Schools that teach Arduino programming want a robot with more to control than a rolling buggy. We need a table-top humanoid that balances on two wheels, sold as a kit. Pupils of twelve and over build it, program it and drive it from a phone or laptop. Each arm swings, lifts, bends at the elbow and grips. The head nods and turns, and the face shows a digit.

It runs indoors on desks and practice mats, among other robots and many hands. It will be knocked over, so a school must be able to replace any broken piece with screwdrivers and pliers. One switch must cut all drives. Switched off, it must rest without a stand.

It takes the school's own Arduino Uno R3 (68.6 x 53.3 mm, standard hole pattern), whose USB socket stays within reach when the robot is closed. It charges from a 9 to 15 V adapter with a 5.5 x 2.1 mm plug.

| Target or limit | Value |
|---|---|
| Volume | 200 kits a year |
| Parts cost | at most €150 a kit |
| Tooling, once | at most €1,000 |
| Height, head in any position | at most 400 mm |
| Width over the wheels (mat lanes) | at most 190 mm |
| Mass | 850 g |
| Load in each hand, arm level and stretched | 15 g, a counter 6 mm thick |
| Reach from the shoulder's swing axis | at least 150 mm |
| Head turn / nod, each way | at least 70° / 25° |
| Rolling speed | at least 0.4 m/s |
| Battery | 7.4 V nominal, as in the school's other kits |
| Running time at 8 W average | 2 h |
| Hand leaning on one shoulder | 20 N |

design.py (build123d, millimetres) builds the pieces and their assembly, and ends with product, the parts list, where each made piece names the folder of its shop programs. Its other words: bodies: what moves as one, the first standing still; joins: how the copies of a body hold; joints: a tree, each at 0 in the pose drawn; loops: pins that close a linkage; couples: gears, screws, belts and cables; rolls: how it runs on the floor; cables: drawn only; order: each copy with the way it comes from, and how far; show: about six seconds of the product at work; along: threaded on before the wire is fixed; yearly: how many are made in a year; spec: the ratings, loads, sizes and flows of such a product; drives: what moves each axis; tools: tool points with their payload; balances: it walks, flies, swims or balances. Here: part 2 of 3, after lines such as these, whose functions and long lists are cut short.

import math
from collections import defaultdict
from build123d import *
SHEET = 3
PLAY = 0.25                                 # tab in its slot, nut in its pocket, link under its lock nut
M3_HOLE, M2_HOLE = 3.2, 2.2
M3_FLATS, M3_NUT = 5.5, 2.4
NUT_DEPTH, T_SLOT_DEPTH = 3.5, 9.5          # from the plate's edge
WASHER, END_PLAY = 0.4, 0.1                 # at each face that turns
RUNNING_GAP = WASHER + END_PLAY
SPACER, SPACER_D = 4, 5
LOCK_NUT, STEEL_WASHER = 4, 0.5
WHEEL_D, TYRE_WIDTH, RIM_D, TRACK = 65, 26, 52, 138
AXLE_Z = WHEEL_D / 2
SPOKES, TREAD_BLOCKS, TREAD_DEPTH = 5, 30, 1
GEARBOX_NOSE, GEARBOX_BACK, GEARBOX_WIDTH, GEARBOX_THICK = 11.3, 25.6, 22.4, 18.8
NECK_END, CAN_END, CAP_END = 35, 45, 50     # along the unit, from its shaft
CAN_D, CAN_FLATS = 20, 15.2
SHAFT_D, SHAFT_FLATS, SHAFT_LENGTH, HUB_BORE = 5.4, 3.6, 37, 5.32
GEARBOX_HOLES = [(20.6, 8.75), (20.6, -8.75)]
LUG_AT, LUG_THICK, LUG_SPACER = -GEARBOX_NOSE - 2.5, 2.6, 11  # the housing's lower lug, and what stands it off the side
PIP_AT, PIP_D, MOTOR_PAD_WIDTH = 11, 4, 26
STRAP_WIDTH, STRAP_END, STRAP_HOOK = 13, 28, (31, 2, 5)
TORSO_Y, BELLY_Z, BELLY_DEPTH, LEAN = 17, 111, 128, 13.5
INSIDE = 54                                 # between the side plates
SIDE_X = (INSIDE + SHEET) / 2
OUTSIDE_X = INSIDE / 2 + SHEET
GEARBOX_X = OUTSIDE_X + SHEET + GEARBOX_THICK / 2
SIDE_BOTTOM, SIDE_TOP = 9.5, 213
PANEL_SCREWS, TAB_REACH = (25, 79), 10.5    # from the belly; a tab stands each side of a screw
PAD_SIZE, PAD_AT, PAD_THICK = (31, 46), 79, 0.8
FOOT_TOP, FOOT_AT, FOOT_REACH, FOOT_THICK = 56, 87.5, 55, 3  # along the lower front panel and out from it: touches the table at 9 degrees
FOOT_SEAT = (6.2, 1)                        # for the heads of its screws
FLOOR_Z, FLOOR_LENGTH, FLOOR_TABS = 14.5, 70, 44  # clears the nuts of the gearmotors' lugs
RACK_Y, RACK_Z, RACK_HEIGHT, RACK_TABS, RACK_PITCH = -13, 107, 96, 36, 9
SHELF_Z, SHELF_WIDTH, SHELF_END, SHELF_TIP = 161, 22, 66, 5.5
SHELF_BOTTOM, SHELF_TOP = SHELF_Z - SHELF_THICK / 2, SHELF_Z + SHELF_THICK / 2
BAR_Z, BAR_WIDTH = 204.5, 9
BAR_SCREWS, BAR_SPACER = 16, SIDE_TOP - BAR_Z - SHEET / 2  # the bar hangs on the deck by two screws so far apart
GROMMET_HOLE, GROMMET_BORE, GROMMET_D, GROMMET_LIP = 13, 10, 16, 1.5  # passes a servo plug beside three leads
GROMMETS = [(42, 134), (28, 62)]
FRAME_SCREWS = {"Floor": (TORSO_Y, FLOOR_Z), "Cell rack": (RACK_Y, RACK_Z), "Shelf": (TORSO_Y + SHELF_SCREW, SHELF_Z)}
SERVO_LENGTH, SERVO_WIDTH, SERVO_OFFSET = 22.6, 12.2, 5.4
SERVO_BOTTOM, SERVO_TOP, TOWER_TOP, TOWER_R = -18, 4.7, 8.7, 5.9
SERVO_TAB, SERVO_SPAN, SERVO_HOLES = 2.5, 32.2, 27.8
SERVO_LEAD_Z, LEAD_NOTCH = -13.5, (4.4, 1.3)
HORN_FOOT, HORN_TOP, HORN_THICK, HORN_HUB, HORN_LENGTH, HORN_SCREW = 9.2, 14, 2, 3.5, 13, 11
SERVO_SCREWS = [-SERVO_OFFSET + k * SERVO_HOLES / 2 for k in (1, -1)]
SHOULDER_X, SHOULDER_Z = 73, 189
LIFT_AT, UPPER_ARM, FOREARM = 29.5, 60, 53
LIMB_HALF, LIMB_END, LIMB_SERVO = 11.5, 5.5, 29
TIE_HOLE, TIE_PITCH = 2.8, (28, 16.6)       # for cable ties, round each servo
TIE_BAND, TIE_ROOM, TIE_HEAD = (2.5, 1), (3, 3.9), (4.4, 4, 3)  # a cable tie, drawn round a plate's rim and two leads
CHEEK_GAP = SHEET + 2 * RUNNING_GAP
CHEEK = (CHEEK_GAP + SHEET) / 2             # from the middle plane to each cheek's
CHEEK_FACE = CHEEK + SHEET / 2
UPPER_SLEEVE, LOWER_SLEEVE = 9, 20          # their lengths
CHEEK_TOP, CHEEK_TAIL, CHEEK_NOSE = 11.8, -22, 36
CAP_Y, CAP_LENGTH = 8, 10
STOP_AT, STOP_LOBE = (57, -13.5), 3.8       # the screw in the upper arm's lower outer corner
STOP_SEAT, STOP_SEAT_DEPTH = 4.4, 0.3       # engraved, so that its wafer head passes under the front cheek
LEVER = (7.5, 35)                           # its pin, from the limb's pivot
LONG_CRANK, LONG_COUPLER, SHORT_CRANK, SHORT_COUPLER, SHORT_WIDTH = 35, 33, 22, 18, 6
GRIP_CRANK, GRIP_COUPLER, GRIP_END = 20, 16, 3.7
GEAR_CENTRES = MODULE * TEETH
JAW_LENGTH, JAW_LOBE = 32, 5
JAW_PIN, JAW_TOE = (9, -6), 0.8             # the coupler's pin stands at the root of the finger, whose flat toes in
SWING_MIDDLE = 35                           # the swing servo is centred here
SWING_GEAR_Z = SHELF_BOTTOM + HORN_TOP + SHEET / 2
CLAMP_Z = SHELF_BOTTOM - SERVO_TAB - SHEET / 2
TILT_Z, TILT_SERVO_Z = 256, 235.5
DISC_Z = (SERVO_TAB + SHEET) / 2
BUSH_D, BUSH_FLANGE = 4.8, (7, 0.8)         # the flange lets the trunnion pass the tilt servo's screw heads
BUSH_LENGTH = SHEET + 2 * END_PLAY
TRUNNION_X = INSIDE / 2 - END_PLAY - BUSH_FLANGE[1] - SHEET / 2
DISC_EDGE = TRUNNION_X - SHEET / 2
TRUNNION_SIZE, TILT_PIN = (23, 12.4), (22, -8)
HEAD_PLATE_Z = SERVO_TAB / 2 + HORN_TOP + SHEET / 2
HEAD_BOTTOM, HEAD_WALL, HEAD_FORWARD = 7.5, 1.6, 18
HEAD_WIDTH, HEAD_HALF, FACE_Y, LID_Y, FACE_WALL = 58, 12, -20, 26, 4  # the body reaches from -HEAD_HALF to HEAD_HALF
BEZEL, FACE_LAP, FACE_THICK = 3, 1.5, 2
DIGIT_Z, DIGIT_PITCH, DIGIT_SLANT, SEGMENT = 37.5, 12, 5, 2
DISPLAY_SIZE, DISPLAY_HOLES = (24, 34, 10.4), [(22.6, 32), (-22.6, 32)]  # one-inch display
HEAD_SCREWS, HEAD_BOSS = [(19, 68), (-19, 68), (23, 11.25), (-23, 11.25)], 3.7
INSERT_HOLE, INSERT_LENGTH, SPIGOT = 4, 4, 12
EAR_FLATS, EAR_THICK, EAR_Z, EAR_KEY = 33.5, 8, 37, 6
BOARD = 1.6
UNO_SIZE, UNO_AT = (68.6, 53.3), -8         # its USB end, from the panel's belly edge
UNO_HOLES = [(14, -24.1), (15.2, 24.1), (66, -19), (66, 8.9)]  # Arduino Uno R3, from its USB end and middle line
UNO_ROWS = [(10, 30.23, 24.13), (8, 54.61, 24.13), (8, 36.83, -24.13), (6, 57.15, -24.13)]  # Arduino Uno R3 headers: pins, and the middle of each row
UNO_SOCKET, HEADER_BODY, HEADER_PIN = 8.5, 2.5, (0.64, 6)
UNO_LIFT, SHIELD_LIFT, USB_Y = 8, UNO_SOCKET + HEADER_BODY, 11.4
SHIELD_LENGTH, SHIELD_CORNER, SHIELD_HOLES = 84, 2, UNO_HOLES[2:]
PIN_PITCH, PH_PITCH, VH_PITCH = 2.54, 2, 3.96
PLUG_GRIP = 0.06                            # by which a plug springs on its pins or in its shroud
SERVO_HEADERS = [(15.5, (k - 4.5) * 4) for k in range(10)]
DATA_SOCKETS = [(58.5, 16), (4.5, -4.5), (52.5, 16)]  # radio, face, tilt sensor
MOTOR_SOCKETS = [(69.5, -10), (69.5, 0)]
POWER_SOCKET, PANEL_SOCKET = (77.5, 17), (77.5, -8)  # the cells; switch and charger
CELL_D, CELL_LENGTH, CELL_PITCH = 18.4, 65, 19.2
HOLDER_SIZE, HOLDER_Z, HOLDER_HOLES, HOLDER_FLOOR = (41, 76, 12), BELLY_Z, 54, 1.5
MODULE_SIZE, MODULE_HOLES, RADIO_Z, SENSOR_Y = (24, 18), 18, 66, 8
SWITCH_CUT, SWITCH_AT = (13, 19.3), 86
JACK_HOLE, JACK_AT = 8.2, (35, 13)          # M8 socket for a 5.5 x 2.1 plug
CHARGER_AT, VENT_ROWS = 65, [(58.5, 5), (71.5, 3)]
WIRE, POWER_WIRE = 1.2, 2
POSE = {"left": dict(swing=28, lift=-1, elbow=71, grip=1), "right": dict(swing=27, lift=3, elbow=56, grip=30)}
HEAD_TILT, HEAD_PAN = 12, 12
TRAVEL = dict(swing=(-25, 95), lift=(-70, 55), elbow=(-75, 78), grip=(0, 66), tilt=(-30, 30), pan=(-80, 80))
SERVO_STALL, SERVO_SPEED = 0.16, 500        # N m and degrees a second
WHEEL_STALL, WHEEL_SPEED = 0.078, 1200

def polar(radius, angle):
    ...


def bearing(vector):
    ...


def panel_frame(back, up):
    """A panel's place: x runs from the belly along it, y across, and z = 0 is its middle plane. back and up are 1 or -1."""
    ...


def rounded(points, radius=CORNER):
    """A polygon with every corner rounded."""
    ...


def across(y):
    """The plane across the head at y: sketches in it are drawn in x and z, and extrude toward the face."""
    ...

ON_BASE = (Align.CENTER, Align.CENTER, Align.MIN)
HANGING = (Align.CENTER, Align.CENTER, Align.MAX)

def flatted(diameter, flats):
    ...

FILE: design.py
def make_gearbox():
    """TT gearmotor: the shaft is its z axis, and the motor lies toward +x."""
    with BuildPart() as box:
        with BuildSketch() as side:
            with Locations((-GEARBOX_NOSE, 0)):
                Rectangle(GEARBOX_NOSE + GEARBOX_BACK, GEARBOX_WIDTH, align=(Align.MIN, Align.CENTER))
            fillet(side.vertices().group_by(Axis.X)[0], 4)
            with Locations(*GEARBOX_HOLES):
                Circle(1.55, mode=Mode.SUBTRACT)
            Circle(SHAFT_D / 2 + 0.1, mode=Mode.SUBTRACT)
        extrude(amount=GEARBOX_THICK / 2, both=True)
        with BuildSketch(Plane.YZ.offset(GEARBOX_BACK)):
            add(flatted(GEARBOX_WIDTH - 0.2, CAN_FLATS + 2))
        extrude(amount=NECK_END - GEARBOX_BACK)
        # Nose lug, and the pip on each face
        with BuildSketch(), Locations((LUG_AT, 0)):
            Rectangle(5, 5)
            Circle(1.4, mode=Mode.SUBTRACT)
        extrude(amount=LUG_THICK / 2, both=True)
        with Locations((PIP_AT, 0)):
            Cylinder(PIP_D / 2, GEARBOX_THICK + 3)
        # Hooks for the motor's strap
        with Locations((STRAP_HOOK[0], 0)):
            Box(*STRAP_HOOK[1:], GEARBOX_THICK + 1.2)
        # Seam of the two halves, and the wells of their two screws
        with Locations(((GEARBOX_BACK + NECK_END) / 2, 0)), GridLocations(0, GEARBOX_WIDTH, 1, 2):
            Box(2 * (GEARBOX_NOSE + NECK_END), 0.6, 0.3, mode=Mode.SUBTRACT)
        with Locations((GEARBOX_BACK - 2.6, 0, GEARBOX_THICK / 2)), GridLocations(0, 8, 1, 2):
            Cylinder(1.9, 1.5, align=HANGING, mode=Mode.SUBTRACT)
            with Locations((0, 0, -0.4)):
                Cylinder(1.5, 1.1, align=HANGING)
                Box(2, 0.5, 0.6, align=HANGING, mode=Mode.SUBTRACT)
    return box.part


def make_motor_can():
    with BuildPart() as can:
        with BuildSketch(Plane.YZ.offset(NECK_END)):
            add(flatted(CAN_D, CAN_FLATS))
        extrude(amount=CAN_END - NECK_END)
    return can.part


def make_brush_cap():
    with BuildPart() as cap:
        with BuildSketch(Plane.YZ.offset(CAN_END)):
            add(flatted(CAN_D, CAN_FLATS))
        extrude(amount=CAP_END - CAN_END)
        with BuildSketch(Plane.YZ.offset(CAP_END)):
            add(flatted(10, 8))
        extrude(amount=2.2)
    return cap.part


def make_motor_strap():
    with BuildPart() as strap:
        with BuildSketch(Plane.XZ):
            with Locations((NECK_END, 0)):
                Rectangle(CAP_END - NECK_END + 1, CAN_FLATS + 2, align=(Align.MIN, Align.CENTER))
                Rectangle(CAP_END - NECK_END, CAN_FLATS, align=(Align.MIN, Align.CENTER), mode=Mode.SUBTRACT)
            # Its ends lie on the gearbox's neck, over the hooks
            with Locations((STRAP_END, 0)), GridLocations(0, CAN_FLATS + 2.8, 1, 2):
                Rectangle(NECK_END - STRAP_END + 2, 0.8, align=(Align.MIN, Align.CENTER))
        extrude(amount=STRAP_WIDTH / 2, both=True)
        with Locations((STRAP_HOOK[0], 0)):
            Box(*STRAP_HOOK[1:], 2 * GEARBOX_THICK, mode=Mode.SUBTRACT)
        with BuildSketch(Plane.YZ.offset(CAP_END)):
            Circle(5.1)
        extrude(amount=2, mode=Mode.SUBTRACT)
    return strap.part


def make_wheel_shaft():
    with BuildPart() as shaft:
        Cylinder(SHAFT_D / 2, GEARBOX_THICK + 2)
        with BuildSketch():
            add(flatted(SHAFT_D, SHAFT_FLATS))
        extrude(amount=SHAFT_LENGTH / 2, both=True)
    return shaft.part


def make_wheel_hub():
    """Five-spoke hub; z points away from the torso, from the tyre's middle."""
    half, rim = TYRE_WIDTH / 2, RIM_D / 2
    socket = GEARBOX_X + SHAFT_LENGTH / 2 - TRACK / 2
    with BuildPart() as hub:
        with BuildSketch(Plane.XZ):
            Polygon((rim - 2.4, 1 - half), (rim - 1.5, 0.5 - half), (rim, 0.5 - half), (rim, half - 0.5), (rim - 1.5, half - 0.5), (rim - 2.4, half - 2), align=None)
            Polygon((0, -half - 3), (4, -half - 3), (4, half - 8), (7, half - 7), (6, half - 2.5), (3.5, half - 2.5), (3, half - 3.5), (0, half - 3.5), align=None)
        revolve(axis=Axis.Z)
        with BuildSketch(Plane.XY.offset(half - 7)), PolarLocations(0, SPOKES):
            add(rounded([(2, -4), (13, -2.6), (rim - 1.5, -4.2), (rim - 1.5, 4.2), (13, 2.6), (2, 4)], 0.5))
        extrude(amount=3.5)
        with BuildSketch(Plane.XY.offset(half - 3.5)), PolarLocations(15.5, SPOKES):
            SlotOverall(12, 2)
        extrude(amount=-1, mode=Mode.SUBTRACT)
        # Socket, a push fit on the TT shaft of 5.4 with 3.6 over the flats
        with BuildSketch(Plane.XY.offset(socket)):
            add(flatted(HUB_BORE, SHAFT_FLATS))
        extrude(amount=-10, mode=Mode.SUBTRACT)
    return hub.part


def make_tyre():
    half, tread = TYRE_WIDTH / 2, WHEEL_D / 2
    with BuildPart() as tyre:
        with BuildSketch(Plane.XZ) as section:
            with Locations((RIM_D / 2, 0)):
                Rectangle(tread - RIM_D / 2, TYRE_WIDTH, align=(Align.MIN, Align.CENTER))
            fillet(section.vertices().group_by(Axis.X)[-1], 3.5)
            with Locations((tread, 0)), GridLocations(0, 4.4, 1, 4):
                Rectangle(2 * TREAD_DEPTH, 1, mode=Mode.SUBTRACT)
        revolve(axis=Axis.Z)
        # Sipes across the shoulders, and between the inner and outer grooves half a pitch on
        for k in (1, -1):
            for z, length, start in ((6.6, half, 0), (2.2, 4.4, 180 / TREAD_BLOCKS)):
                with BuildSketch(Plane.XY.offset(k * z)), PolarLocations(tread, TREAD_BLOCKS, start):
                    Rectangle(2 * TREAD_DEPTH - 0.2, 1.2)
                extrude(amount=k * length, mode=Mode.SUBTRACT)
    return tyre.part


def make_uno():
    """Arduino Uno R3, with its four rows of sockets."""
    with BuildPart() as uno:
        with BuildSketch():
            RectangleRounded(*UNO_SIZE, 1, align=(Align.MIN, Align.CENTER))
            with Locations(*UNO_HOLES):
                Circle(M3_HOLE / 2, mode=Mode.SUBTRACT)
        extrude(amount=BOARD)
        pin, length = HEADER_PIN
        for pins, x, y in UNO_ROWS:
            with Locations((x, y, BOARD + UNO_SOCKET)):
                Box(pins * PIN_PITCH, HEADER_BODY, UNO_SOCKET, align=HANGING)
                with GridLocations(PIN_PITCH, 0, pins, 1):
                    Box(pin, pin - PLUG_GRIP, length + 1, align=HANGING, mode=Mode.SUBTRACT)
        # USB socket, power jack, controller, two capacitors
        for x, y, size in ((1.8, USB_Y, (16, 12, 10.6)), (4.5, -18.8, (12.6, 9, 10.6)), (46.5, -10.3, (35.5, 10, 7))):
            with Locations((x, y, BOARD)):
                Box(*size, align=ON_BASE)
        with Locations((18.5, -17, BOARD), (25, -17, BOARD)):
            Cylinder(3, 5.5, align=ON_BASE)
        with Locations((-6.2, USB_Y, BOARD + 5.3)):
            Box(16, 8.5, 7.8, mode=Mode.SUBTRACT)
    return uno.part


def module(chip):
    """A small breakout board with two holes, its chip and a four-way socket."""
    with BuildPart() as board:
        with BuildSketch():
            RectangleRounded(MODULE_SIZE[0] + 1, MODULE_SIZE[1], 1)
            with GridLocations(MODULE_HOLES, 0, 2, 1):
                Circle(M3_HOLE / 2, mode=Mode.SUBTRACT)
        extrude(amount=BOARD)
        with Locations((0, -2.5, BOARD)):
            Box(*chip, align=ON_BASE)
        with Locations((0, MODULE_SIZE[1] / 2 - 2.8, BOARD)):
            Box(10, 4.5, 7, align=ON_BASE)
    return board.part


def make_tilt_sensor():
    return module((4, 4, 1))


def make_radio():
    return module((10, 11, 2.4))


def make_charger():
    return module((7, 7, 4))


def make_display():
    """One-inch digit on its driver board; z runs forward from the digit's face."""
    x, z = DISPLAY_HOLES[0]
    with BuildPart() as display:
        with Locations((0, DIGIT_Z)):
            Box(*DISPLAY_SIZE, align=HANGING)
        with BuildSketch(Plane.XY.offset(-DISPLAY_SIZE[2])):
            with Locations((0, DIGIT_Z)):
                Rectangle(*DISPLAY_SIZE[:2])
            with Locations((0, z)):
                RectangleRounded(2 * x + 6, 10, 2)
            with Locations(*DISPLAY_HOLES):
                Circle(1.2, mode=Mode.SUBTRACT)
        extrude(amount=-BOARD)
        with Locations((0, HEAD_PLATE_Z + 9, -DISPLAY_SIZE[2] - BOARD)):
            Box(10, 4.5, 7, align=HANGING)
    return display.part


def make_cell_holder():
    """Open tray for two 18650 cells, with a contact at each end of each."""
    width, length, height = HOLDER_SIZE
    with BuildPart() as holder:
        Box(width, length, height, align=ON_BASE)
        with Locations((0, 0, HOLDER_FLOOR)):
            Box(CELL_PITCH + CELL_D, CELL_LENGTH + 6, height, align=ON_BASE, mode=Mode.SUBTRACT)
        with Locations((0, 0, HOLDER_FLOOR + CELL_D / 2)), GridLocations(CELL_PITCH, CELL_LENGTH + 3, 2, 2):
            Box(6, 3, 7)
        with GridLocations(0, HOLDER_HOLES, 1, 2):
            Cylinder(M3_HOLE / 2, 2 * HOLDER_FLOOR, mode=Mode.SUBTRACT)
        # Fingers that spring over the cells
        for k in (1, -1):
            with BuildSketch(Plane.XZ):
                with Locations((k * (width / 2 - 1.5), height + 0.5)):
                    Rectangle(3, 3)
                with Locations((k * CELL_PITCH / 2, HOLDER_FLOOR + CELL_D / 2)):
                    Circle(CELL_D / 2, mode=Mode.SUBTRACT)
            extrude(amount=8, both=True)
    return holder.part


def make_cell():
    with BuildPart() as cell:
        Cylinder(CELL_D / 2, CELL_LENGTH - 1.2, align=ON_BASE)
        chamfer(cell.edges().filter_by(GeomType.CIRCLE), 0.45)
        Cylinder(3.3, CELL_LENGTH, align=ON_BASE)
    return cell.part


def make_switch():
    with BuildPart() as switch:
        Box(21, 15, 2, align=ON_BASE)
        Box(19, 12.7, 11, align=HANGING)
        with GridLocations(7, 0, 2, 1):
            Box(0.8, 4.8, 17.1, align=HANGING)
        with BuildSketch(Plane.XZ):
            Polygon((-8.3, 2), (8.3, 2), (8.3, 5.1), (-8.3, 3), align=None)
        extrude(amount=5, both=True)
    return switch.part


def make_charging_socket():
    with BuildPart() as jack:
        Cylinder(5, 2, align=ON_BASE)
        Cylinder(4, 8, align=HANGING)
        Cylinder(3.25, 13, align=HANGING)
        with BuildSketch(Plane.XY.offset(2)):
            Circle(2.8)
            Circle(1, mode=Mode.SUBTRACT)
        extrude(amount=-9, mode=Mode.SUBTRACT)
    return jack.part


def make_grommet():
    with BuildPart() as grommet:
        Cylinder(GROMMET_D / 2, SHEET + 2 * GROMMET_LIP)
        fillet(grommet.edges().filter_by(GeomType.CIRCLE), 1)
        Cylinder(GROMMET_D, SHEET, mode=Mode.SUBTRACT)
        Cylinder(GROMMET_HOLE / 2, SHEET)
        Cylinder(GROMMET_BORE / 2, 3 * SHEET, mode=Mode.SUBTRACT)
    return grommet.part


def make_pad():
    with BuildPart() as pad:
        with BuildSketch():
            RectangleRounded(*PAD_SIZE, 2)
        extrude(amount=PAD_THICK)
    return pad.part


def make_header(pins):
    """A strip of pins, standing on its board."""
    pin, length = HEADER_PIN
    with BuildPart() as header:
        Box(pins * PIN_PITCH, HEADER_BODY, HEADER_BODY, align=ON_BASE)
        with GridLocations(PIN_PITCH, 0, pins, 1):
            Box(pin, pin, HEADER_BODY + length, align=ON_BASE)
    return header.part


def make_servo_plug():
    with BuildPart() as plug:
        Box(3 * PIN_PITCH, 2.6, 14, align=ON_BASE)
        with GridLocations(PIN_PITCH, 0, 3, 1):
            Box(HEADER_PIN[0], HEADER_PIN[0] - PLUG_GRIP, HEADER_PIN[1] + 1, align=ON_BASE, mode=Mode.SUBTRACT)
    return plug.part


def socket(length, width, height):
    """A shrouded JST socket with a keyway in one wall; its pins lie along y."""
    with BuildPart() as shroud:
        Box(width, length, height, align=ON_BASE)
        with Locations((0, 0, 1.5)):
            Box(width - 1.2, length - 1.2, height, align=ON_BASE, mode=Mode.SUBTRACT)
            Box(width, 1.5, height, align=(Align.MIN, Align.CENTER, Align.MIN), mode=Mode.SUBTRACT)
    return shroud.part


def plug(length, width, height):
    with BuildPart() as housing:
        Box(width - 1.2, length - 1.2 + PLUG_GRIP, height, align=ON_BASE)
        Box(width / 2, 1.4, height, align=(Align.MIN, Align.CENTER, Align.MIN))
    return housing.part


DATA_SHELL, MOTOR_SHELL, POWER_SHELL, PANEL_SHELL = (9.9, 4.5, 6), (5.9, 4.5, 6), (7.9, 8, 10), (15.8, 8, 10)  # JST PH 4, PH 2, VH 2 and VH 4


def make_lead_coupling():
    """A servo plug in the socket of its extension lead."""
    with BuildPart() as coupling:
        Box(14, 7.8, 2.7, align=(Align.MAX, Align.CENTER, Align.CENTER))
        with Locations((-8, 0)):
            Box(16, 10, 4, align=(Align.MIN, Align.CENTER, Align.CENTER))
    return coupling.part


def make_cable_tie():
    """Through a hole at the origin and round the plate's rim, which lies toward +y; the leads lie on the face toward +z."""
    (width, thick), (across_rim, room) = TIE_BAND, TIE_ROOM
    with BuildPart() as tie:
        with BuildSketch(Plane.YZ), Locations(((thick + across_rim) / 2, room / 2)):
            RectangleRounded(across_rim + 2 * thick, SHEET + room + 2 * thick, thick)
            Rectangle(across_rim, SHEET + room, mode=Mode.SUBTRACT)
        extrude(amount=width / 2, both=True)
        with Locations((0, (thick + across_rim) / 2, SHEET / 2 + room)):
            Box(*TIE_HEAD, align=ON_BASE)
    return tie.part


# ---- Standard parts

def make_pan_screw(d, length):
    """ISO 7045, with its cross recess."""
    head_d, head_high = {2: (4, 1.6), 3: (5.6, 2.4)}[d]
    return headed(d, length, head_d, head_high, 0.12 * d, 0.38 * d)


def make_tapping_screw():
    return headed(2.2, 6.5, 4.2, 1.8, 1.75, 0.2)


def make_wafer_screw(length):
    """M2, with a head 0.5 high that passes in a narrow gap."""
    return headed(2, length, 4, 0.5, 0.24, 0.76)


def headed(d, length, head_d, head_high, point, point_r):
    with BuildPart() as screw:
        Cylinder(head_d / 2, head_high, align=ON_BASE)
        fillet(screw.edges().group_by(Axis.Z)[-1], 0.55 * head_high)
        with Locations((0, 0, head_high)), PolarLocations(0, 2, angular_range=180):
            Box(0.9 * d, 0.22 * d, head_high, mode=Mode.SUBTRACT)
        Cylinder(d / 2, length - point, align=HANGING)
        with Locations((0, 0, point - length)):
            Cone(point_r, d / 2, point, align=HANGING)
    return screw.part


def make_button_screw(length):
    """ISO 7380 M3, where two heads must pass each other."""
    with BuildPart() as screw:
        Cylinder(2.85, 0.3, align=ON_BASE)
        with Locations((0, 0, 0.3)):
            Cone(2.85, 1.4, 1.35, align=ON_BASE)
        Cylinder(1.5, length, align=HANGING)
        with BuildSketch(Plane.XY.offset(1.65)):
            RegularPolygon(1, 6, major_radius=False)
        extrude(amount=-1, mode=Mode.SUBTRACT)
    return screw.part


def make_nut(d, locking=False):
    """ISO 4032, ISO 10511 with its nylon collar, or the socket's thin ISO 4035."""
    flats, high = {2: (4, 1.6), 3: (M3_FLATS, M3_NUT), 8: (13, 4)}[d]
    with BuildPart() as nut:
        with BuildSketch():
            RegularPolygon(flats / 2, 6, major_radius=False)
        extrude(amount=high)
        if locking:
            with Locations((0, 0, high)):
                Cone(2.6, 2.2, LOCK_NUT - high, align=ON_BASE)
        Cylinder(d / 2, 10, mode=Mode.SUBTRACT)
    return nut.part


def make_ring(bore, outside, length):
    """A washer or a plain spacer."""
    with BuildPart() as ring:
        Cylinder(outside / 2, length, align=ON_BASE)
        Cylinder(bore / 2, length, align=ON_BASE, mode=Mode.SUBTRACT)
    return ring.part


def make_bush():
    """Flanged bush: the tilt pivot's journal, and its thrust face."""
    with BuildPart() as bush:
        Cylinder(BUSH_FLANGE[0] / 2, BUSH_FLANGE[1], align=ON_BASE)
        Cylinder(BUSH_D / 2, BUSH_FLANGE[1] + BUSH_LENGTH, align=ON_BASE)
        chamfer(bush.edges().group_by(Axis.Z)[-1], 0.2)
        Cylinder(M3_HOLE / 2, BUSH_FLANGE[1] + BUSH_LENGTH, align=ON_BASE, mode=Mode.SUBTRACT)
    return bush.part


def make_insert(length):
    with BuildPart() as insert:
        Cylinder(INSERT_HOLE / 2, length, align=HANGING)
        Cylinder(1.5, length, align=HANGING, mode=Mode.SUBTRACT)
    return insert.part


# ---- Where each copy stands, what it moves with, and when it goes in

places, bodies = defaultdict(list), defaultdict(list, torso=[])
joins, joints, loops, couples, drives, tools, cables, order = [], [], [], [], [], [], [], []
FLIP = Rot(180, 0, 0)
UP, DOWN, LEFT, RIGHT = [0, 0, 1], [0, 0, -1], [1, 0, 0], [-1, 0, 0]
SIDES = {"left": 1, "right": -1}
CRANKS = {"Long crank": LONG_CRANK, "Short crank": SHORT_CRANK, "Grip crank": GRIP_CRANK}

# Steel screws in plain nuts or tapped acrylic have a nylon locking patch, since liquid lockers craze acrylic.
# The patch locks them, so they are only nipped up: M3 by 0.04 N m and M2 by 0.02 over the running torque. That is 67 and 50 N,
# about 10 MPa on a T-slot's ledges and 5 beside a servo's window. A pivot's lock nut is run down until its joint just turns freely.

# Torque at a joint for each unit at its servo, in the neutral pose. Through the travel the linkages give 0.66 to 1.3 (lift) and
# 0.61 to 1.8 (elbow), least with the limb hanging, 0.39 to 0.55 (grip, least when shut) and 1.0 to 1.3 (tilt). Speeds are the servo's own
LEVERAGE = dict(swing=1, lift=1, elbow=1, grip=0.39, tilt=1, pan=1)


def point(place, *at):
    return [round(v, 3) for v in (place * Pos(*at)).position] if at else [round(v, 3) for v in place.position]


def heading(place, *way):
    return [round(v, 6) for v in (place * Pos(*(way or UP))).position - place.position]


def copy_of(kind, body, place):
    places[kind].append(place)
    bodies[body].append(name := f"{kind}-{len(places[kind])}")
    return name


def fit(steps, kind, body, place, way=None, travel=20):
    """Adds a copy, which comes from its own +z unless a way is given."""
    steps.append({"put": [name := copy_of(kind, body, place)], "from": way or heading(place), "travel": travel})
    return name


def fit_group(steps, name, own_steps, way, travel):
    steps.extend([{"group": name, "steps": own_steps}, {"put": ["@" + name], "from": way, "travel": travel}])


def bolt(steps, body, head, screw, nut, grip):
    """A screw whose head bears at head, and its nut on the far side of the grip."""
    fit(steps, screw, body, head, travel=grip + 8)
    fit(steps, nut, body, head * Pos(0, 0, -grip) * FLIP, travel=8)


def hinge(name, on, place, travel=None, pose=0):
    joints.append({"name": name, "type": "hinge", "on": on, "moves": name, "at": point(place), "axis": heading(place)})
    if travel:
        joints[-1]["range"] = [end - pose for end in travel]


def servo(steps, kind, body, place, output, angle, joint):
    """A servo through its window; its shaft belongs to the body named output."""
    pair = [copy_of(kind, body, place), copy_of(kind + " shaft", output, place * Rot(0, 0, angle))]
    steps.append({"put": pair, "from": heading(place, *DOWN), "travel": 16})
    peak = round(SERVO_STALL * LEVERAGE[joint.split()[-1]], 3)
    drives.append({"joint": joint, "by": pair, "rated": peak / 2, "peak": peak, "speed": SERVO_SPEED})


def horn(steps, body, place, kind, link=None):
    """A horn is bolted to its piece, pushed on the spline, and held by the centre screw.
    link: kind, body and place of a crank's coupler, and the screw that pins the two together on the bench, where both its ends are free."""
    own, top = [], place * Pos(0, 0, HORN_TOP + SHEET)
    fit(own, "Horn", body, place)
    name = fit(own, kind, body, place * Pos(0, 0, HORN_TOP + SHEET / 2), heading(place))
    bolt(own, body, place * Pos(HORN_SCREW, 0, HORN_TOP - HORN_THICK) * FLIP, "Wafer screw M2x8", "Nut M2", SHEET + HORN_THICK)
    if link:
        rod_kind, rod_body, rod, screw = link
        tip, pinned = place * Pos(CRANKS[kind], 0, HORN_TOP - RUNNING_GAP), []
        fit(pinned, rod_kind, rod_body, rod)
        fit(pinned, screw, rod_body, tip * Pos(0, 0, -SHEET) * FLIP)
        fit(pinned, "Washer", rod_body, tip)
        fit_group(own, rod_body, pinned, heading(place, *DOWN), 20)
        fit(own, "Lock nut", rod_body, tip * Pos(0, 0, RUNNING_GAP + SHEET + PLAY))
    fit_group(steps, body + " horn", own, heading(place), 12)
    fit(steps, "Screw M2x10", body, top, travel=12)
    return name


def crank_angle(shaft, pin, crank_length, coupler_length, hand):
    """Where a crank stands so that its coupler reaches the pin."""
    reach = pin - shaft
    return bearing(reach) + hand * math.degrees(math.acos((reach.length**2 + crank_length**2 - coupler_length**2) / (2 * reach.length * crank_length)))


def board_on_spacers(steps, kind, place):
    """A module on two spacers; place is on the plate's face."""
    for k in (1, -1):
        fit(steps, "Screw M3x12", "torso", place * Pos(k * MODULE_HOLES / 2, 0, -SHEET) * FLIP)
        fit(steps, "Spacer 4", "torso", place * Pos(k * MODULE_HOLES / 2, 0))
    fit(steps, kind, "torso", place * Pos(0, 0, SPACER))
    for k in (1, -1):
        fit(steps, "Nut M3", "torso", place * Pos(k * MODULE_HOLES / 2, 0, SPACER + BOARD) * Rot(0, 0, 90))


def gearmotor_place(side):
    return Plane((side * GEARBOX_X, 0, AXLE_Z), x_dir=UP, z_dir=(side, 0, 0)).location


def side_with_gearmotor(name, side):
    steps, unit, wheel = [], gearmotor_place(side), name + " wheel"
    place = Plane.YZ.offset(side * SIDE_X).location
    plate = fit(steps, "Side plate", "torso", place)
    for at in GROMMETS:
        joins.append([fit(steps, "Grommet", "torso", place * Pos(*at)), plate, "snap"])
    fit(steps, "Bush", "tilt", tilt_pivot(side) * Pos(0, 0, TRUNNION_X + SHEET / 2), [-side, 0, 0])
    fit(steps, "Motor pad", "torso", unit * Pos(0, 0, -(GEARBOX_THICK + SHEET) / 2))
    lug = unit * Pos(LUG_AT, 0) * Rot(0, 0, 90)
    fit(steps, "Lug spacer", "torso", lug * Pos(0, 0, -GEARBOX_THICK / 2 - SHEET))
    parts = [copy_of(kind, "torso", unit) for kind in ("Gearbox", "Motor can", "Brush cap", "Motor strap")] + [copy_of("Wheel shaft", wheel, unit)]
    steps.append({"put": parts, "from": heading(unit), "travel": 20})
    for x, y in GEARBOX_HOLES:
        bolt(steps, "torso", unit * Pos(x, y, GEARBOX_THICK / 2), "Screw M3x30", "Lock nut", GEARBOX_THICK + 2 * SHEET)
    bolt(steps, "torso", lug * Pos(0, 0, LUG_THICK / 2), "Screw M2x20", "Nut M2", (LUG_THICK + GEARBOX_THICK) / 2 + 2 * SHEET)
    hinge(wheel, "torso", Plane.YZ.offset(side * TRACK / 2).location * Pos(0, AXLE_Z))
    drives.append({"joint": wheel, "by": [parts[0], parts[-1]], "rated": WHEEL_STALL / 2, "peak": WHEEL_STALL, "speed": WHEEL_SPEED})
    return steps


SENSOR = Pos(0, SENSOR_Y, FLOOR_Z + SHEET / 2)
RADIO = Plane((0, RACK_Y + SHEET / 2, RADIO_Z), x_dir=RIGHT, z_dir=(0, 1, 0)).location
HOLDER = Plane.XZ.offset(SHEET / 2 - RACK_Y).location * Pos(0, HOLDER_Z)


def frame_screw(kind, side):
    """Draws a side onto a cross piece. The nut slides into its pocket, square to that piece."""
    place = Plane((side * OUTSIDE_X, *FRAME_SCREWS[kind]), x_dir=(0, 1, 0) if kind == "Cell rack" else DOWN, z_dir=(side, 0, 0)).location
    fit(order, "Nut M3", "torso", place * Pos(0, 0, -SHEET - NUT_DEPTH) * FLIP, heading(place, 1, 0, 0), 6)
    fit(order, "Black screw M3x10", "torso", place)


def frame():
    """Floor, rack and shelf are screwed one by one to the right side. The left side, with the tilt servo, goes over them and catches the deck."""
    fit_group(order, "right side", side_with_gearmotor("right", -1), UP, 20)
    floor, rack = [], []
    fit(floor, "Floor", "torso", Pos(0, TORSO_Y, FLOOR_Z))
    board_on_spacers(floor, "Tilt sensor", SENSOR)
    fit_group(order, "floor", floor, LEFT, 30)
    frame_screw("Floor", -1)
    fit(rack, "Cell rack", "torso", Plane.XZ.offset(-RACK_Y).location * Pos(0, RACK_Z))
    fit(rack, "Cell holder", "torso", HOLDER)
    for k in (1, -1):
        bolt(rack, "torso", HOLDER * Pos(0, k * HOLDER_HOLES / 2, HOLDER_FLOOR), "Nylon screw M3x10", "Nylon nut", HOLDER_FLOOR + SHEET)
    board_on_spacers(rack, "Radio", RADIO)
    fit_group(order, "rack", rack, LEFT, 30)
    frame_screw("Cell rack", -1)
    fit(order, "Shelf", "torso", Pos(0, TORSO_Y, SHELF_Z), LEFT, 60)
    frame_screw("Shelf", -1)
    fit(order, "Deck", "torso", Pos(0, TORSO_Y, SIDE_TOP + SHEET / 2), LEFT, 60)
    left = side_with_gearmotor("left", 1)
    tilt_drive(left)
    fit_group(order, "left side", left, LEFT, 60)
    for kind in FRAME_SCREWS:
        frame_screw(kind, 1)


def arm_frames(name):
    """The places of shoulder, upper arm and forearm: x out along each, y up."""
    side, pose = SIDES[name], POSE[name]
    shoulder = Pos(side * SHOULDER_X, TORSO_Y, SHOULDER_Z) * Rot(0, 0, 90 - side * (90 + pose["swing"])) * Rot(90, 0, 0)
    upper = shoulder * Pos(LIFT_AT, 0) * Rot(0, 0, pose["lift"])
    return shoulder, upper, upper * Pos(UPPER_ARM, 0) * Rot(0, 0, pose["elbow"])


def swing_axis(side):
    """On the floor under a shoulder: x outward, y forward."""
    return Pos(side * SHOULDER_X, TORSO_Y) * Rot(0, 0, 90 - side * 90) * Rot(90 + 90 * side, 0, 0)


def swing_drive(name):
    """The servo stands in the shelf, its tabs clamped by the plate under them, and carries the pinion."""
    side, swing = SIDES[name], name + " swing"
    outward = Pos(0, TORSO_Y) * Rot(0, 0, 90 - side * 90)
    seat, turned = outward * Pos(SHOULDER_X - GEAR_CENTRES, 0, SHELF_BOTTOM), 180 + side * (POSE[name]["swing"] - SWING_MIDDLE)
    servo(order, "Arm servo", "torso", seat, swing + " pinion", turned, swing)
    fit(order, "Shelf clamp", "torso", outward * Pos(0, 0, CLAMP_Z), DOWN)
    for x in SERVO_SCREWS:
        fit(order, "Screw M2x10", "torso", seat * Pos(x, 0, -SERVO_TAB - SHEET) * FLIP)
    hinge(swing + " pinion", "torso", Pos(0, 0, SWING_GEAR_Z) * swing_axis(side) * Pos(-GEAR_CENTRES, 0))
    return horn(order, swing + " pinion", seat * Rot(0, 0, turned), "Swing pinion")


def top_bar():
    """It slides through both sides once the pinions are screwed on, and hangs on the deck by two screws"""
    fit(order, "Top bar", "torso", Pos(0, TORSO_Y, BAR_Z), LEFT, 2 * SHOULDER_X)
    for k in (1, -1):
        at = Pos(k * BAR_SCREWS / 2, TORSO_Y)
        fit(order, f"Spacer {BAR_SPACER:g}", "torso", at * Pos(0, 0, BAR_Z + SHEET / 2), [0, 1, 0], 40)
        bolt(order, "torso", at * Pos(0, 0, SIDE_TOP + SHEET), "Black screw M3x16", "Nut M3", BAR_SPACER + 2 * SHEET)


def arm(name, pinion):
    side, pose, steps = SIDES[name], POSE[name], []
    shoulder, upper, fore = arm_frames(name)
    swing, lift, elbow, grip, idle = (f"{name} {axis}" for axis in ("swing", "lift", "elbow", "grip", "idle jaw"))
    back, front = heading(shoulder, 0, 0, -side), heading(shoulder, 0, 0, side)
    jaw = fore * Pos(FOREARM, -GEAR_CENTRES / 2) * Rot(0, 0, -pose["grip"])
    other_jaw = fore * Pos(FOREARM, GEAR_CENTRES / 2) * Rot(0, 0, pose["grip"])

    def layer(place, depth):
        return place * Pos(0, 0, -side * depth)

    def rearward(place, depth):
        """At that depth behind the arm's middle plane, with z pointing back."""
        return layer(place, depth) * Rot(90 + 90 * side, 0, 0)

    def forward(place, depth):
        return rearward(place, depth) * FLIP

    def four_bar(link, shaft_x, pin, crank_length, coupler_length, hand):
        """The places of a linkage's crank and coupler, for a servo on link and the pin that it moves."""
        shaft, pin = Vector(shaft_x, 0), (link.inverse() * pin).position
        angle = crank_angle(shaft, pin, crank_length, coupler_length, hand)
        tip = shaft + polar(crank_length, angle)
        return link * Pos(shaft) * Rot(0, 0, angle), link * Pos(pin) * Rot(0, 0, bearing(tip - pin)), angle

    limb_shaft = LIMB_SERVO + SERVO_OFFSET
    long, short = ("Long crank", "Long coupler"), ("Grip crank", "Grip coupler")
    linkages = {  # joint: the body that carries the servo, depth of the servo's seat, the kinds and the places of crank and coupler
        lift: (swing, -CHEEK_FACE, long, *four_bar(shoulder, SERVO_OFFSET, upper * Pos(*LEVER), LONG_CRANK, LONG_COUPLER, 1)),
        elbow: (lift, -SHEET / 2, long, *four_bar(upper, limb_shaft, fore * Pos(*LEVER), LONG_CRANK, LONG_COUPLER, 1)),
        grip: (elbow, -CHEEK_FACE, short, *four_bar(fore, limb_shaft, jaw * Pos(*JAW_PIN), GRIP_CRANK, GRIP_COUPLER, -1))}

    def seat_servo(joint, link, shaft_x):
        body, depth, *_, angle = linkages[joint]
        seat = rearward(link * Pos(shaft_x, 0), depth)
        servo(steps, "Arm servo", body, seat, joint + " crank", -side * angle, joint)
        return [seat * Pos(x, 0, -SERVO_TAB) * FLIP for x in SERVO_SCREWS]

    # Upper arm, with the elbow's stop screw
    limb = fit(steps, name.title() + " upper arm", lift, upper)
    bolt(steps, lift, forward(upper * Pos(*STOP_AT), STOP_SEAT_DEPTH - SHEET / 2), "Wafer screw M2x8", "Nut M2", SHEET - STOP_SEAT_DEPTH)
    for head in seat_servo(elbow, upper, limb_shaft):
        bolt(steps, lift, head, "Screw M2x8", "Nut M2", SERVO_TAB + SHEET)

    # Forearm: two cheeks on spacers, with the upper arm's end and the jaws between them
    pivots = [fore, fore * Pos(FOREARM, -GEAR_CENTRES / 2), fore * Pos(FOREARM, GEAR_CENTRES / 2)]
    hand = []
    fit(hand, "Forearm front", elbow, layer(fore, -CHEEK))
    for pivot in pivots:
        fit(hand, "Screw M3x16", elbow, forward(pivot, -CHEEK_FACE))
        fit(hand, "Washer", elbow, rearward(pivot, -CHEEK_GAP / 2))
    fit_group(steps, name + " forearm front", hand, front, 20)
    heads = seat_servo(grip, fore, limb_shaft)
    for head in heads:
        fit(steps, "Screw M2x16", elbow, head)
        fit(steps, "Cheek spacer", elbow, head * Pos(0, 0, -SERVO_TAB - SHEET) * FLIP)
    jaws = [fit(steps, "Idle jaw", idle, other_jaw, back), fit(steps, "Driven jaw", grip, jaw, back)]
    for pivot in pivots:
        fit(steps, "Washer", elbow, rearward(pivot, CHEEK_GAP / 2 - WASHER))
    fit(steps, "Forearm back", elbow, layer(fore, CHEEK), back)
    for head in heads:
        fit(steps, "Nut M2", elbow, head * Pos(0, 0, -SERVO_TAB - 2 * CHEEK_FACE) * FLIP)
    for pivot in pivots:
        fit(steps, "Lock nut", elbow, rearward(pivot, CHEEK_FACE))

    # Shoulder: two cheeks tabbed onto its cap and gear
    pivot, rear = shoulder * Pos(LIFT_AT, 0), []
    level = swing_axis(side)
    cap_top, gear_foot = (Pos(side * SHOULDER_X, TORSO_Y, z) for z in (SHOULDER_Z + CAP_Y + SHEET / 2, SWING_GEAR_Z - SHEET / 2))
    fit(rear, "Shoulder cheek", swing, layer(shoulder, CHEEK))
    fit(rear, "Button screw M3x16", swing, rearward(pivot, CHEEK_FACE))
    fit(rear, "Washer", swing, forward(pivot, CHEEK_GAP / 2))

    def with_insert(kind, z, face):
        own = []
        plate = fit(own, kind, swing, Pos(0, 0, z) * level * Rot(0, 0, pose["swing"]))
        joins.append([fit(own, "Short insert", swing, face), plate, "press"])
        fit_group(rear, f"{name} {kind.lower()}", own, front, 20)
        return plate

    with_insert("Shoulder cap", SHOULDER_Z + CAP_Y, cap_top)
    gear = with_insert("Shoulder gear", SWING_GEAR_Z, gear_foot * FLIP)
    fit_group(steps, name + " shoulder back", rear, back, 20)
    fit(steps, "Washer", swing, forward(pivot, WASHER - CHEEK_GAP / 2))
    for x in SERVO_SCREWS:
        fit(steps, "Cheek spacer", swing, forward(shoulder * Pos(SERVO_OFFSET + x, 0), CHEEK_GAP / 2))
    cheek = fit(steps, "Shoulder cheek", swing, layer(shoulder, -CHEEK), front)
    fit(steps, "Lock nut", swing, forward(pivot, -CHEEK_FACE))
    for head in seat_servo(lift, shoulder, SERVO_OFFSET):
        bolt(steps, swing, head, "Screw M2x16", "Nut M2", SERVO_TAB + 2 * CHEEK_FACE)

    hinge(swing, "torso", Pos(0, 0, SHOULDER_Z) * level, TRAVEL["swing"], pose["swing"])
    hinge(lift, swing, upper, TRAVEL["lift"], pose["lift"])
    hinge(elbow, lift, fore, TRAVEL["elbow"], pose["elbow"])
    hinge(grip, elbow, jaw * FLIP, TRAVEL["grip"], pose["grip"])
    hinge(idle, elbow, other_jaw * FLIP)
    couples.append({"follows": swing + " pinion", "drive": swing, "ratio": -1, "between": [pinion, gear]})
    couples.append({"follows": idle, "drive": grip, "ratio": -1, "between": jaws})
    tools.append({"on": jaws[1], "at": point(jaw, JAW_LENGTH - 4, GEAR_CENTRES / 2, 0), "payload_kg": 0.015})

    # Linkages, from the front: lever, the nut that makes its screw a rigid pin, coupler, washer, crank
    for joint, (body, depth, (crank_kind, rod_kind), crank_place, rod, _) in linkages.items():
        crank_front = depth + HORN_TOP
        rod_front = crank_front - RUNNING_GAP - SHEET
        tip = crank_place * Pos(CRANKS[crank_kind], 0)
        fit(steps, "Screw M3x16", joint, forward(rod, rod_front - LOCK_NUT - SHEET))
        fit(steps, "Lock nut", joint, rearward(rod, rod_front - LOCK_NUT))
        link = rod_kind, joint + " coupler", layer(rod, rod_front + SHEET / 2), "Button screw M3x12" if joint == elbow else "Screw M3x12"
        horn(steps, joint + " crank", rearward(crank_place, depth), crank_kind, link)
        fit(steps, "Lock nut", joint, rearward(rod, rod_front + SHEET + PLAY))
        hinge(joint + " crank", body, layer(crank_place, crank_front))
        hinge(joint + " coupler", joint, layer(rod, rod_front + SHEET / 2))
        loops.append({"between": [joint + " coupler", joint + " crank"], "at": point(layer(tip, crank_front)), "axis": heading(tip)})

    # The arm slides into mesh with its pinion, and stands on a thrust washer. Each pivot screw clamps a brass sleeve to its insert, so the
    # sleeves turn with the shoulder, in the shelf and in the top bar; the lower screw's head keeps the arm down, with 0.5 of end play
    fit_group(order, name + " arm", steps, [side, 0, 0], 40)
    fit(order, "Thrust washer", "torso", Pos(side * SHOULDER_X, TORSO_Y, SHELF_TOP), [side, 0, 0])
    for face, length, screw in ((gear_foot * FLIP, LOWER_SLEEVE, "Screw M3x25"), (cap_top, UPPER_SLEEVE, "Screw M3x12")):
        fit(order, f"Sleeve {length}", swing, face, travel=length + 2)
        fit(order, screw, swing, face * Pos(0, 0, length), travel=length + 6)

    # A tie on the upper arm and one on the shoulder's tail carry the leads along the top of the arm
    for plate, body, place in ((limb, lift, upper * Pos(LIMB_SERVO, 0)), (cheek, swing, layer(shoulder, -CHEEK))):
        tie = copy_of("Cable tie", body, place * Pos(-TIE_PITCH[0] / 2, TIE_PITCH[1] / 2) * Rot(0, 90 - 90 * side, 0))
        order.append({"put": [tie], "in_place": "tied"})
        joins.append([tie, plate, "tie"])


NECK = Plane((0, TORSO_Y, TILT_Z), x_dir=(0, 1, 0), z_dir=LEFT).location
PLATFORM = Pos(0, TORSO_Y, TILT_Z) * Rot(HEAD_TILT, 0, 0)
HEAD = PLATFORM * Pos(0, -SERVO_OFFSET) * Rot(0, 0, HEAD_PAN) * Pos(0, -HEAD_FORWARD)
TILT_SERVO = Plane((OUTSIDE_X + SHEET, TORSO_Y, TILT_SERVO_Z + SERVO_OFFSET), x_dir=UP, z_dir=RIGHT).location

PAN_SERVO = PLATFORM * Pos(0, -SERVO_OFFSET, SERVO_TAB / 2) * Rot(0, 0, -90)
TILT_SHAFT, TILT_LEVER = Vector(0, TILT_SERVO_Z + SERVO_OFFSET - TILT_Z), Vector(TILT_PIN).rotate(Axis.Z, HEAD_TILT)
TILT_CRANK = crank_angle(TILT_SHAFT, TILT_LEVER, SHORT_CRANK, SHORT_COUPLER, -1)
TILT_CRANK_X = OUTSIDE_X + SHEET - HORN_TOP
TILT_ROD_X = TILT_CRANK_X + RUNNING_GAP + SHEET / 2
TILT_ROD = NECK * Pos(TILT_LEVER.X, TILT_LEVER.Y, TILT_ROD_X) * Rot(0, 0, bearing(TILT_SHAFT + polar(SHORT_CRANK, TILT_CRANK) - TILT_LEVER))


def tilt_pivot(side):
    """On the tilt axis in the torso's middle, with z outward and x along the platform."""
    return NECK * Rot(0, 0, HEAD_TILT) * Rot(90 - 90 * side, 0, 0)


def tilt_drive(steps):
    """Servo, crank and coupler go onto the left side while it lies alone, and a driver reaches both its faces."""
    fit(steps, "Servo collar", "torso", TILT_SERVO * Pos(-SERVO_OFFSET, 0, SHEET / 2), LEFT)
    servo(steps, "Neck servo", "torso", TILT_SERVO, "tilt crank", 90 - TILT_CRANK, "tilt")
    for x in SERVO_SCREWS:
        bolt(steps, "torso", TILT_SERVO * Pos(x, 0, 2 * SHEET), "Wafer screw M2x12", "Nut M2", 2 * SHEET + SERVO_TAB)
    horn(steps, "tilt crank", TILT_SERVO * Rot(0, 0, 90 - TILT_CRANK), "Short crank", ("Short coupler", "tilt coupler", TILT_ROD, "Screw M3x12"))


def neck():
    # Platform: two discs clamp the pan servo and shut in two nuts, and a trunnion plate stands on their tabs at each side
    steps, below = [], heading(PLATFORM, *DOWN)
    fit(steps, "Neck disc", "tilt", PLATFORM * Pos(0, 0, DISC_Z))
    servo(steps, "Neck servo", "tilt", PAN_SERVO, "pan", HEAD_PAN, "pan")
    for side in (1, -1):
        fit(steps, "Nut M3", "tilt", tilt_pivot(side) * Pos(0, 0, DISC_EDGE - NUT_DEPTH) * FLIP, below)
    fit(steps, "Neck disc", "tilt", PLATFORM * Pos(0, 0, -DISC_Z), below)
    for x in SERVO_SCREWS:
        bolt(steps, "tilt", PAN_SERVO * Pos(x, 0, SHEET), "Screw M2x12", "Nut M2", 2 * SHEET + SERVO_TAB)
    for side, kind in ((1, "Lever trunnion"), (-1, "Trunnion")):
        fit(steps, kind, "tilt", tilt_pivot(1) * Pos(0, 0, side * TRUNNION_X), [side, 0, 0])
    fit_group(order, "platform", steps, UP, 30)
    # Each screw clamps washer, bush, trunnion and discs; the upright runs between washer and flange, so the platform ties the two together
    for side in (1, -1):
        for k, kind in enumerate(("Steel washer", "Screw M3x16")):
            fit(order, kind, "tilt", tilt_pivot(side) * Pos(0, 0, OUTSIDE_X + END_PLAY + k * STEEL_WASHER))

    head = TILT_ROD * Pos(0, 0, TRUNNION_X + SHEET / 2 - TILT_ROD_X)
    fit(order, "Washer", "tilt", head * Pos(0, 0, -SHEET - WASHER), [0, 1, 0])
    bolt(order, "tilt", head, "Screw M3x12", "Lock nut", TRUNNION_X - TILT_ROD_X + SHEET + PLAY)

    hinge("tilt", "torso", NECK, TRAVEL["tilt"], HEAD_TILT)
    hinge("tilt crank", "torso", NECK * Pos(TILT_SHAFT.X, TILT_SHAFT.Y, TILT_CRANK_X))
    hinge("tilt coupler", "tilt", TILT_ROD)
    loops.append({"between": ["tilt coupler", "tilt crank"], "at": point(TILT_ROD, SHORT_COUPLER, 0, -SHEET / 2), "axis": LEFT})
    hinge("pan", "tilt", PAN_SERVO * Pos(0, 0, TOWER_TOP), TRAVEL["pan"], HEAD_PAN)


def head():
    forward, rearward = heading(HEAD, 0, -1, 0), heading(HEAD, 0, 1, 0)
    horn(order, "pan", PAN_SERVO * Rot(0, 0, HEAD_PAN), "Head plate")
    shell, face = [], []
    body = fit(shell, "Head body", "pan", HEAD)
    for side in (1, -1):
        ear = fit(shell, "Ear", "pan", HEAD * Plane((side * HEAD_WIDTH / 2, 0, EAR_Z), x_dir=(0, 1, 0), z_dir=(side, 0, 0)).location)
        joins.append([ear, body, "glue"])
    fit_group(order, "head body", shell, forward, 50)
    frame_copy = fit(face, "Face frame", "pan", HEAD)
    for x, z in HEAD_SCREWS:
        joins.append([fit(face, "Insert", "pan", HEAD * across(SPIGOT - HEAD_HALF).location * Pos(x, z) * FLIP), frame_copy, "press"])
    seat = HEAD * across(FACE_Y + FACE_WALL + FACE_THICK).location
    fit(face, "Face mask", "pan", seat * Pos(0, 0, FACE_THICK / 2), rearward)
    fit(face, "Display", "pan", seat, rearward)
    for x, z in DISPLAY_HOLES:
        fit(face, "Display screw", "pan", seat * Pos(x, z, -DISPLAY_SIZE[2] - BOARD) * FLIP)
    fit_group(order, "face", face, forward, 30)
    fit(order, "Head lid", "pan", HEAD, rearward)
    for x, z in HEAD_SCREWS:
        fit(order, "Screw M3x30", "pan", HEAD * across(LID_Y).location * Pos(x, z) * FLIP, travel=32)


UNO = panel_frame(1, -1).location * Pos(UNO_AT, 0, SHEET / 2 + UNO_LIFT)
SHIELD = UNO * Pos(0, 0, BOARD + SHIELD_LIFT)
SWITCH = panel_frame(1, 1).location * Pos(SWITCH_AT, 0, -SHEET / 2) * Rot(180, 0, 90)
JACK = panel_frame(1, 1).location * Pos(*JACK_AT, -SHEET / 2) * FLIP
CHARGER = panel_frame(1, 1).location * Pos(CHARGER_AT, 0, SHEET / 2) * Rot(0, 0, 90)


def electronics(steps):
    """The Uno and its shield on the inside of the lower back panel."""
    held = [UNO_HOLES[0], *SHIELD_HOLES]
    for x, y in held:
        fit(steps, "Black screw M3x30" if (x, y) in SHIELD_HOLES else "Black screw M3x16", "torso", UNO * Pos(x, y, -UNO_LIFT - SHEET) * FLIP, travel=32)
        fit(steps, "Spacer 8", "torso", UNO * Pos(x, y, -UNO_LIFT), travel=30)
    uno = fit(steps, "Arduino Uno", "torso", UNO, travel=30)
    fit(steps, "Nylon nut", "torso", UNO * Pos(*UNO_HOLES[0], BOARD))
    for x, y in SHIELD_HOLES:
        fit(steps, "Spacer 11", "torso", UNO * Pos(x, y, BOARD))
    own, top = [], SHIELD * Pos(0, 0, BOARD)
    board = fit(own, "Driver board", "torso", SHIELD)
    # Four pin strips, soldered under the shield, plug into the Uno
    for pins, x, y in UNO_ROWS:
        strip = fit(own, f"Pin strip {pins}", "torso", SHIELD * Pos(x, y) * FLIP)
        joins.extend([[strip, board, "solder"], [strip, uno, "press"]])
    plugs = []
    for kind, spots, floor in (("Servo", SERVO_HEADERS, HEADER_BODY), ("Data", DATA_SOCKETS, 1.5), ("Motor", MOTOR_SOCKETS, 1.5),
                               ("Power", [POWER_SOCKET], 1.5), ("Panel", [PANEL_SOCKET], 1.5)):
        for spot in spots:
            mate = fit(own, kind + " socket", "torso", top * Pos(*spot))
            joins.append([mate, board, "solder"])
            plugs.append((kind + " plug", top * Pos(*spot, floor), mate))
    fit_group(steps, "shield", own, heading(SHIELD), 20)
    for x, y in SHIELD_HOLES:
        fit(steps, "Nylon nut", "torso", top * Pos(x, y))
    for kind, place, mate in plugs:  # held by their contact springs and ramps, and pulled by hand
        joins.append([fit(steps, kind, "torso", place), mate, "press"])


def close_up():
    """The four panels, the front foot and the wheels. Switch, socket and charger are wired to their plug on the bench, and the cells go in only when the back is plugged in and shut."""
    for name, back, up in (("lower back", 1, -1), ("upper back", 1, 1), ("lower front", -1, -1), ("chest", -1, 1)):
        if name == "lower front":
            for k in (1, -1):
                cell = HOLDER * Pos(k * CELL_PITCH / 2, -k * CELL_LENGTH / 2, HOLDER_FLOOR + CELL_D / 2) * Rot(-k * 90, 0, 0)
                joins.append([fit(order, "Cell", "torso", cell, [0, -1, 0], 40), "Cell holder-1", "snap"])
        place, steps = panel_frame(back, up).location, []
        outward = heading(place, *DOWN)
        # The chest is the same plate turned over
        panel = fit(steps, "Switch panel" if name == "upper back" else "Panel", "torso", place * FLIP if name == "chest" else place)
        if name == "lower back":
            electronics(steps)
        if name == "upper back":
            joins.append([fit(steps, "Switch", "torso", SWITCH), panel, "snap"])
            bolt(steps, "torso", JACK, "Charging socket", "Socket nut", SHEET)
            board_on_spacers(steps, "Charger", CHARGER)
        if name == "chest":
            joins.append([fit(steps, "Pad", "torso", place * Pos(PAD_AT, 0, -SHEET / 2) * FLIP), panel, "glue"])
        if len(steps) > 1:
            fit_group(order, name, steps, outward, 60)
        else:
            order.append({**steps[0], "from": outward})
        # Every T-slot has its screw: the chest's upper two are bright, the others blackened
        for x in PANEL_SCREWS:
            for k in (1, -1):
                at = place * Pos(x, k * SIDE_X)
                fit(order, "Nut M3", "torso", at * Pos(0, 0, SHEET / 2 + NUT_DEPTH) * Rot(0, 0, 90), heading(at, 0, k, 0), 9)
                order[-1]["path"] = [[9 * v for v in order[-1].pop("from")], [30 * v for v in outward]]
                bright = name == "chest" and x == PANEL_SCREWS[1]
                footed = name == "lower front" and x == PANEL_SCREWS[1]
                if footed and k == 1:
                    fit(order, "Front foot", "torso", place * Pos(0, 0, -SHEET / 2) * FLIP)
                kind = "Screw M3x10" if bright else "Black screw M3x12" if footed else "Black screw M3x10"
                fit(order, kind, "torso", at * Pos(0, 0, -SHEET / 2 - footed * (FOOT_THICK - FOOT_SEAT[1])) * FLIP)
    for name, side in SIDES.items():
        wheel = Plane((side * TRACK / 2, 0, AXLE_Z), x_dir=UP, z_dir=(side, 0, 0)).location
        order.append({"put": [hub := copy_of("Wheel hub", name + " wheel", wheel), copy_of("Tyre", name + " wheel", wheel)], "from": [side, 0, 0], "travel": 20})
        joins.append([hub, bodies[name + " wheel"][0], "press"])


frame()
pinions = {name: swing_drive(name) for name in SIDES}
top_bar()
for name, pinion in pinions.items():
    arm(name, pinion)
neck()
head()
TORSO_OPEN = len(order)
close_up()

# ---- Cables
# 7.4 V, 4 A at hard work and 6.8 A with every drive stalled: two 18650 cells and their 8 A protection board plug into the shield, and reach
#   nothing but its 7 A fuse. From there the four-way plug leads to the main switch (the stop, which cuts all drives) and back, to the converters
#   and H-bridges, and through a Schottky diode, which keeps USB power off the drives, to the Uno's regulator.
#   The Uno reads the cells through a divider, and parks the robot at 6.6 V, before its own regulator drops out.
# 8.4 V, 1 A: from any 9 to 15 V adapter through the socket in the back to the charger, and by the four-way plug through the fuse
#   to the cells, with the switch on or off. The charger's diode keeps the socket dead, and blocks an adapter of the wrong polarity.
# 5 V, 3 A twice: a TPS5430 for the right arm and the pan servo, another for the left arm and the tilt servo. Each servo
#   has its own driver and potentiometer inside, and a three-wire lead to its header: ground, 5 V, pulse from an Uno pin.
# Wheels, 1.2 A each at stall: an H-bridge of four MOSFETs and a TC4426 gate driver each, held to 6 V by its duty, and two wires to each motor.
#   The gearmotors have no brakes or encoders: the program works their speed out from duty and cell voltage, and trims the balance angle by it.
# 5 V logic, 0.3 A: from the Uno, by a four-core lead each to the radio (serial), the face and the tilt sensor (I2C).
# Every lead is plugged in. A servo's own is 250 long, so both grippers, both elbows and the right lift have extensions
# The gripper leads and the left elbow's are tied along the arms, with a short loop over each joint, so that none can reach a tyre
# A tie on each bundle, inside its grommet or through the shelf, takes a pull off the plugs. These ties and spare length aren't drawn
BROWN, RED, ORANGE, GROUND = "#5a2412 plastic", "#c8281c plastic", "#f0862c plastic", "black plastic"
RIBBON = (BROWN, RED, ORANGE)
SHIELD_TOP = SHIELD * Pos(0, 0, BOARD)
X, Y, Z = (1, 0, 0), (0, 1, 0), (0, 0, 1)


def on(body, place, *points, flat=None):
    """Points of a cable's way; flat is the line on which its wires lie side by side there."""
    return [(body, Vector(point(place, *at)), flat and Vector(heading(place, *flat))) for at in points]


def fixed(*points, flat=None):
    return on("torso", Pos(), *points, flat=flat)


def lead(colours, d, way, pitch=None):
    """Wires side by side along a way; they twist evenly from one point where they lie flat to the next."""
    steps = [b[1] - a[1] for a, b in zip(way, way[1:])]
    ways = [v.normalized() for v in (steps[0], steps[0], *[a / a.length**2 + b / b.length**2 for a, b in zip(steps[1:-2], steps[2:-1])], steps[-1], steps[-1])]
    sides, last = [way[0][2] or Vector(X)], 0
    for k, along in enumerate(ways[1:], 1):
        sides.append((sides[-1] - along * sides[-1].dot(along)).normalized())
        if flat := way[k][2]:
            twist = (math.degrees(math.atan2(along.dot(sides[k].cross(flat)), sides[k].dot(flat))) + 90) % 180 - 90
            sides[last:] = [sides[j].rotate(Axis((0, 0, 0), ways[j]), twist * (j - last) / (k - last)) for j in range(last, k + 1)]
            last = k
    for k, colour in enumerate(colours):
        shift = (k - (len(colours) - 1) / 2) * (pitch or d + 0.05)
        cables.append({"d": d, "finish": colour, "through": [[body, point(Pos(at + side * shift)), heading(Pos(), *along)] for (body, at, _), along, side in zip(way, ways, sides)]})


def terminal(place, *at, flat=None):
    """Out of a plug or tab, along the z of its place."""
    return on("torso", place * Pos(*at), (0, 0, 0), (0, 0, 2), flat=flat)


def into_plug(spot, height, flat=None):
    return terminal(SHIELD_TOP, *spot, height, flat=flat)[::-1]


def from_servo(body, seat):
    start = SERVO_LENGTH / 2 - SERVO_OFFSET
    return on(body, seat, (start, 0, SERVO_LEAD_Z), (start + 2, 0, SERVO_LEAD_Z), flat=Y)


def to_header(header):
    """The headers stand in a row across the torso."""
    return fixed((SERVO_HEADERS[header][1], 29, 120)) + into_plug(SERVO_HEADERS[header], 16.5, X)


def extended(header, first, coupling, second):
    """A servo's own lead ends in a plug, and an extension goes on from there. The coupling hangs on its wires beside or inside the torso, and is listed with it"""
    fit(order, "Lead coupling", "torso", coupling, [0, 1, 0], 60)
    order.insert(TORSO_OPEN, order.pop())
    lead(RIBBON, WIRE, first + on("torso", coupling, (-16, 0, 0), (-14, 0, 0), flat=Y))
    lead(RIBBON, WIRE, on("torso", coupling, (8, 0, 0), (10, 0, 0), flat=Y) + second + to_header(header))


def hanging(*at):
    return Plane(at, x_dir=DOWN, z_dir=LEFT).location


def grommet(side, which, y, z):
    """Inward through the upper (0) or lower (1) grommet of a side plate, so far off its middle."""
    return fixed(*[(side * x, GROMMETS[which][0] + y, GROMMETS[which][1] + z) for x in (OUTSIDE_X + 2, INSIDE / 2 - 2)], flat=Y)


def arm_leads(name):
    """Ways of an arm's four leads to their headers inside the torso."""
    side = SIDES[name]
    shoulder, upper, fore = arm_frames(name)
    seat = dict(zip([drive["joint"] for drive in drives if drive["by"][0].startswith("Arm servo")], places["Arm servo"]))
    swing, lift, elbow, grip = (f"{name} {axis}" for axis in ("swing", "lift", "elbow", "grip"))

    def before(body, place, *points, flat=None):
        """Points so far out along a link, up, and in front of it."""
        return on(body, place, *[(x, y, side * front) for x, y, front in points], flat=flat)

    def through_ties(layer):
        """Through the upper arm's tie, in a loop over the lift pivot, through the shoulder's tie and round its tail."""
        x, y = TIE_PITCH[0] / 2, TIE_PITCH[1] / 2 + TIE_BAND[1] / 2 + (layer + 0.5) * TIE_ROOM[0] / 2
        room = TIE_ROOM[1] / 2
        return (before(lift, upper, *[(LIMB_SERVO - x + k, y, SHEET / 2 + room) for k in (1.5, -1.5)], flat=Z)
                + before(swing, shoulder, (33, y + 5, 13), (19, y + 6, 23), (2, y + 1, 15))
                + before(swing, shoulder, *[(k - x, y, CHEEK_FACE + room) for k in (1.5, -1.5)], flat=Z) + before(swing, shoulder, (CHEEK_TAIL - 4 - 2 * layer, y - 1, 6 + layer), (CHEEK_TAIL - 10 - 3 * layer, y - 4, -3)))

    # Gripper: up from the forearm, in a loop over the elbow and along the upper arm. It lies above the left elbow's lead in the ties
    way = from_servo(elbow, seat[grip]) + before(elbow, fore, (49, 9, 24), (39, 20, 28)) + before(lift, upper, (60, 17, 34), (43, 18, 23), (29, 13, 8))
    coupling = hanging(side * 36, 42, 164)
    extended(7 if side > 0 else 1, way + through_ties(1) + fixed((side * 36, 38, 190)), coupling, fixed((side * 39, 42, 143)) + grommet(side, 0, 0, 2.4) + fixed((side * 15, 38, 136)))
    if side > 0:
        way = from_servo(lift, seat[elbow]) + before(lift, upper, (49, 6, 14), (42, 13, 10), (29, 11, 5))
        # A slack loop behind the shoulder's tail is taken up when the arm swings back
        extended(9, way + through_ties(0) + fixed((46, 43, 197), (45, 48, 191)), hanging(44, 47, 165), fixed((43, 44, 143)) + grommet(side, 0, 0, 0.8) + fixed((19, 34, 133)))
        # The lift lead curls round its servo
        lead(RIBBON, WIRE, from_servo(swing, seat[lift]) + before(swing, shoulder, (20, -1, 26), (10, -3, 33), (-18, -2, 27), (-28, -8, 6))
             + fixed((52, 44, 166), (47, 45, 142)) + grommet(side, 0, 0, -0.8) + fixed((14, 41, 132), (8, 34, 128)) + to_header(6))
    else:
        # Lift and elbow leads arch over to the back of the neck
        extended(3, from_servo(swing, seat[lift]) + before(swing, shoulder, (30, 4, 22), (50, 34, 21), (38, 61, 13), (8, 67, 3)) + fixed((-43, 42, 244), (-16, 42, 228)),
                 hanging(-13, 38, 192), fixed((-13, 38, 160), (-9, 30, 134)))
        extended(2, from_servo(lift, seat[elbow]) + before(lift, shoulder, (84, 12, 25), (95, 41, 22), (62, 63, 8)) + before(swing, shoulder, (24, 56, -20)) + fixed((-46, 40, 229), (-24, 38, 226)),
                 hanging(-20, 38, 202), fixed((-19, 38, 160), (-13, 28, 135)))
    lead(RIBBON, WIRE, from_servo("torso", seat[swing]) + fixed((side * 70, 20, 142), (side * 70, 32, 138), (side * 54, 41, 132)) + grommet(side, 0, 0, -2.4)
         + fixed((side * 17, 37, 129)) + to_header(8 if side > 0 else 0))
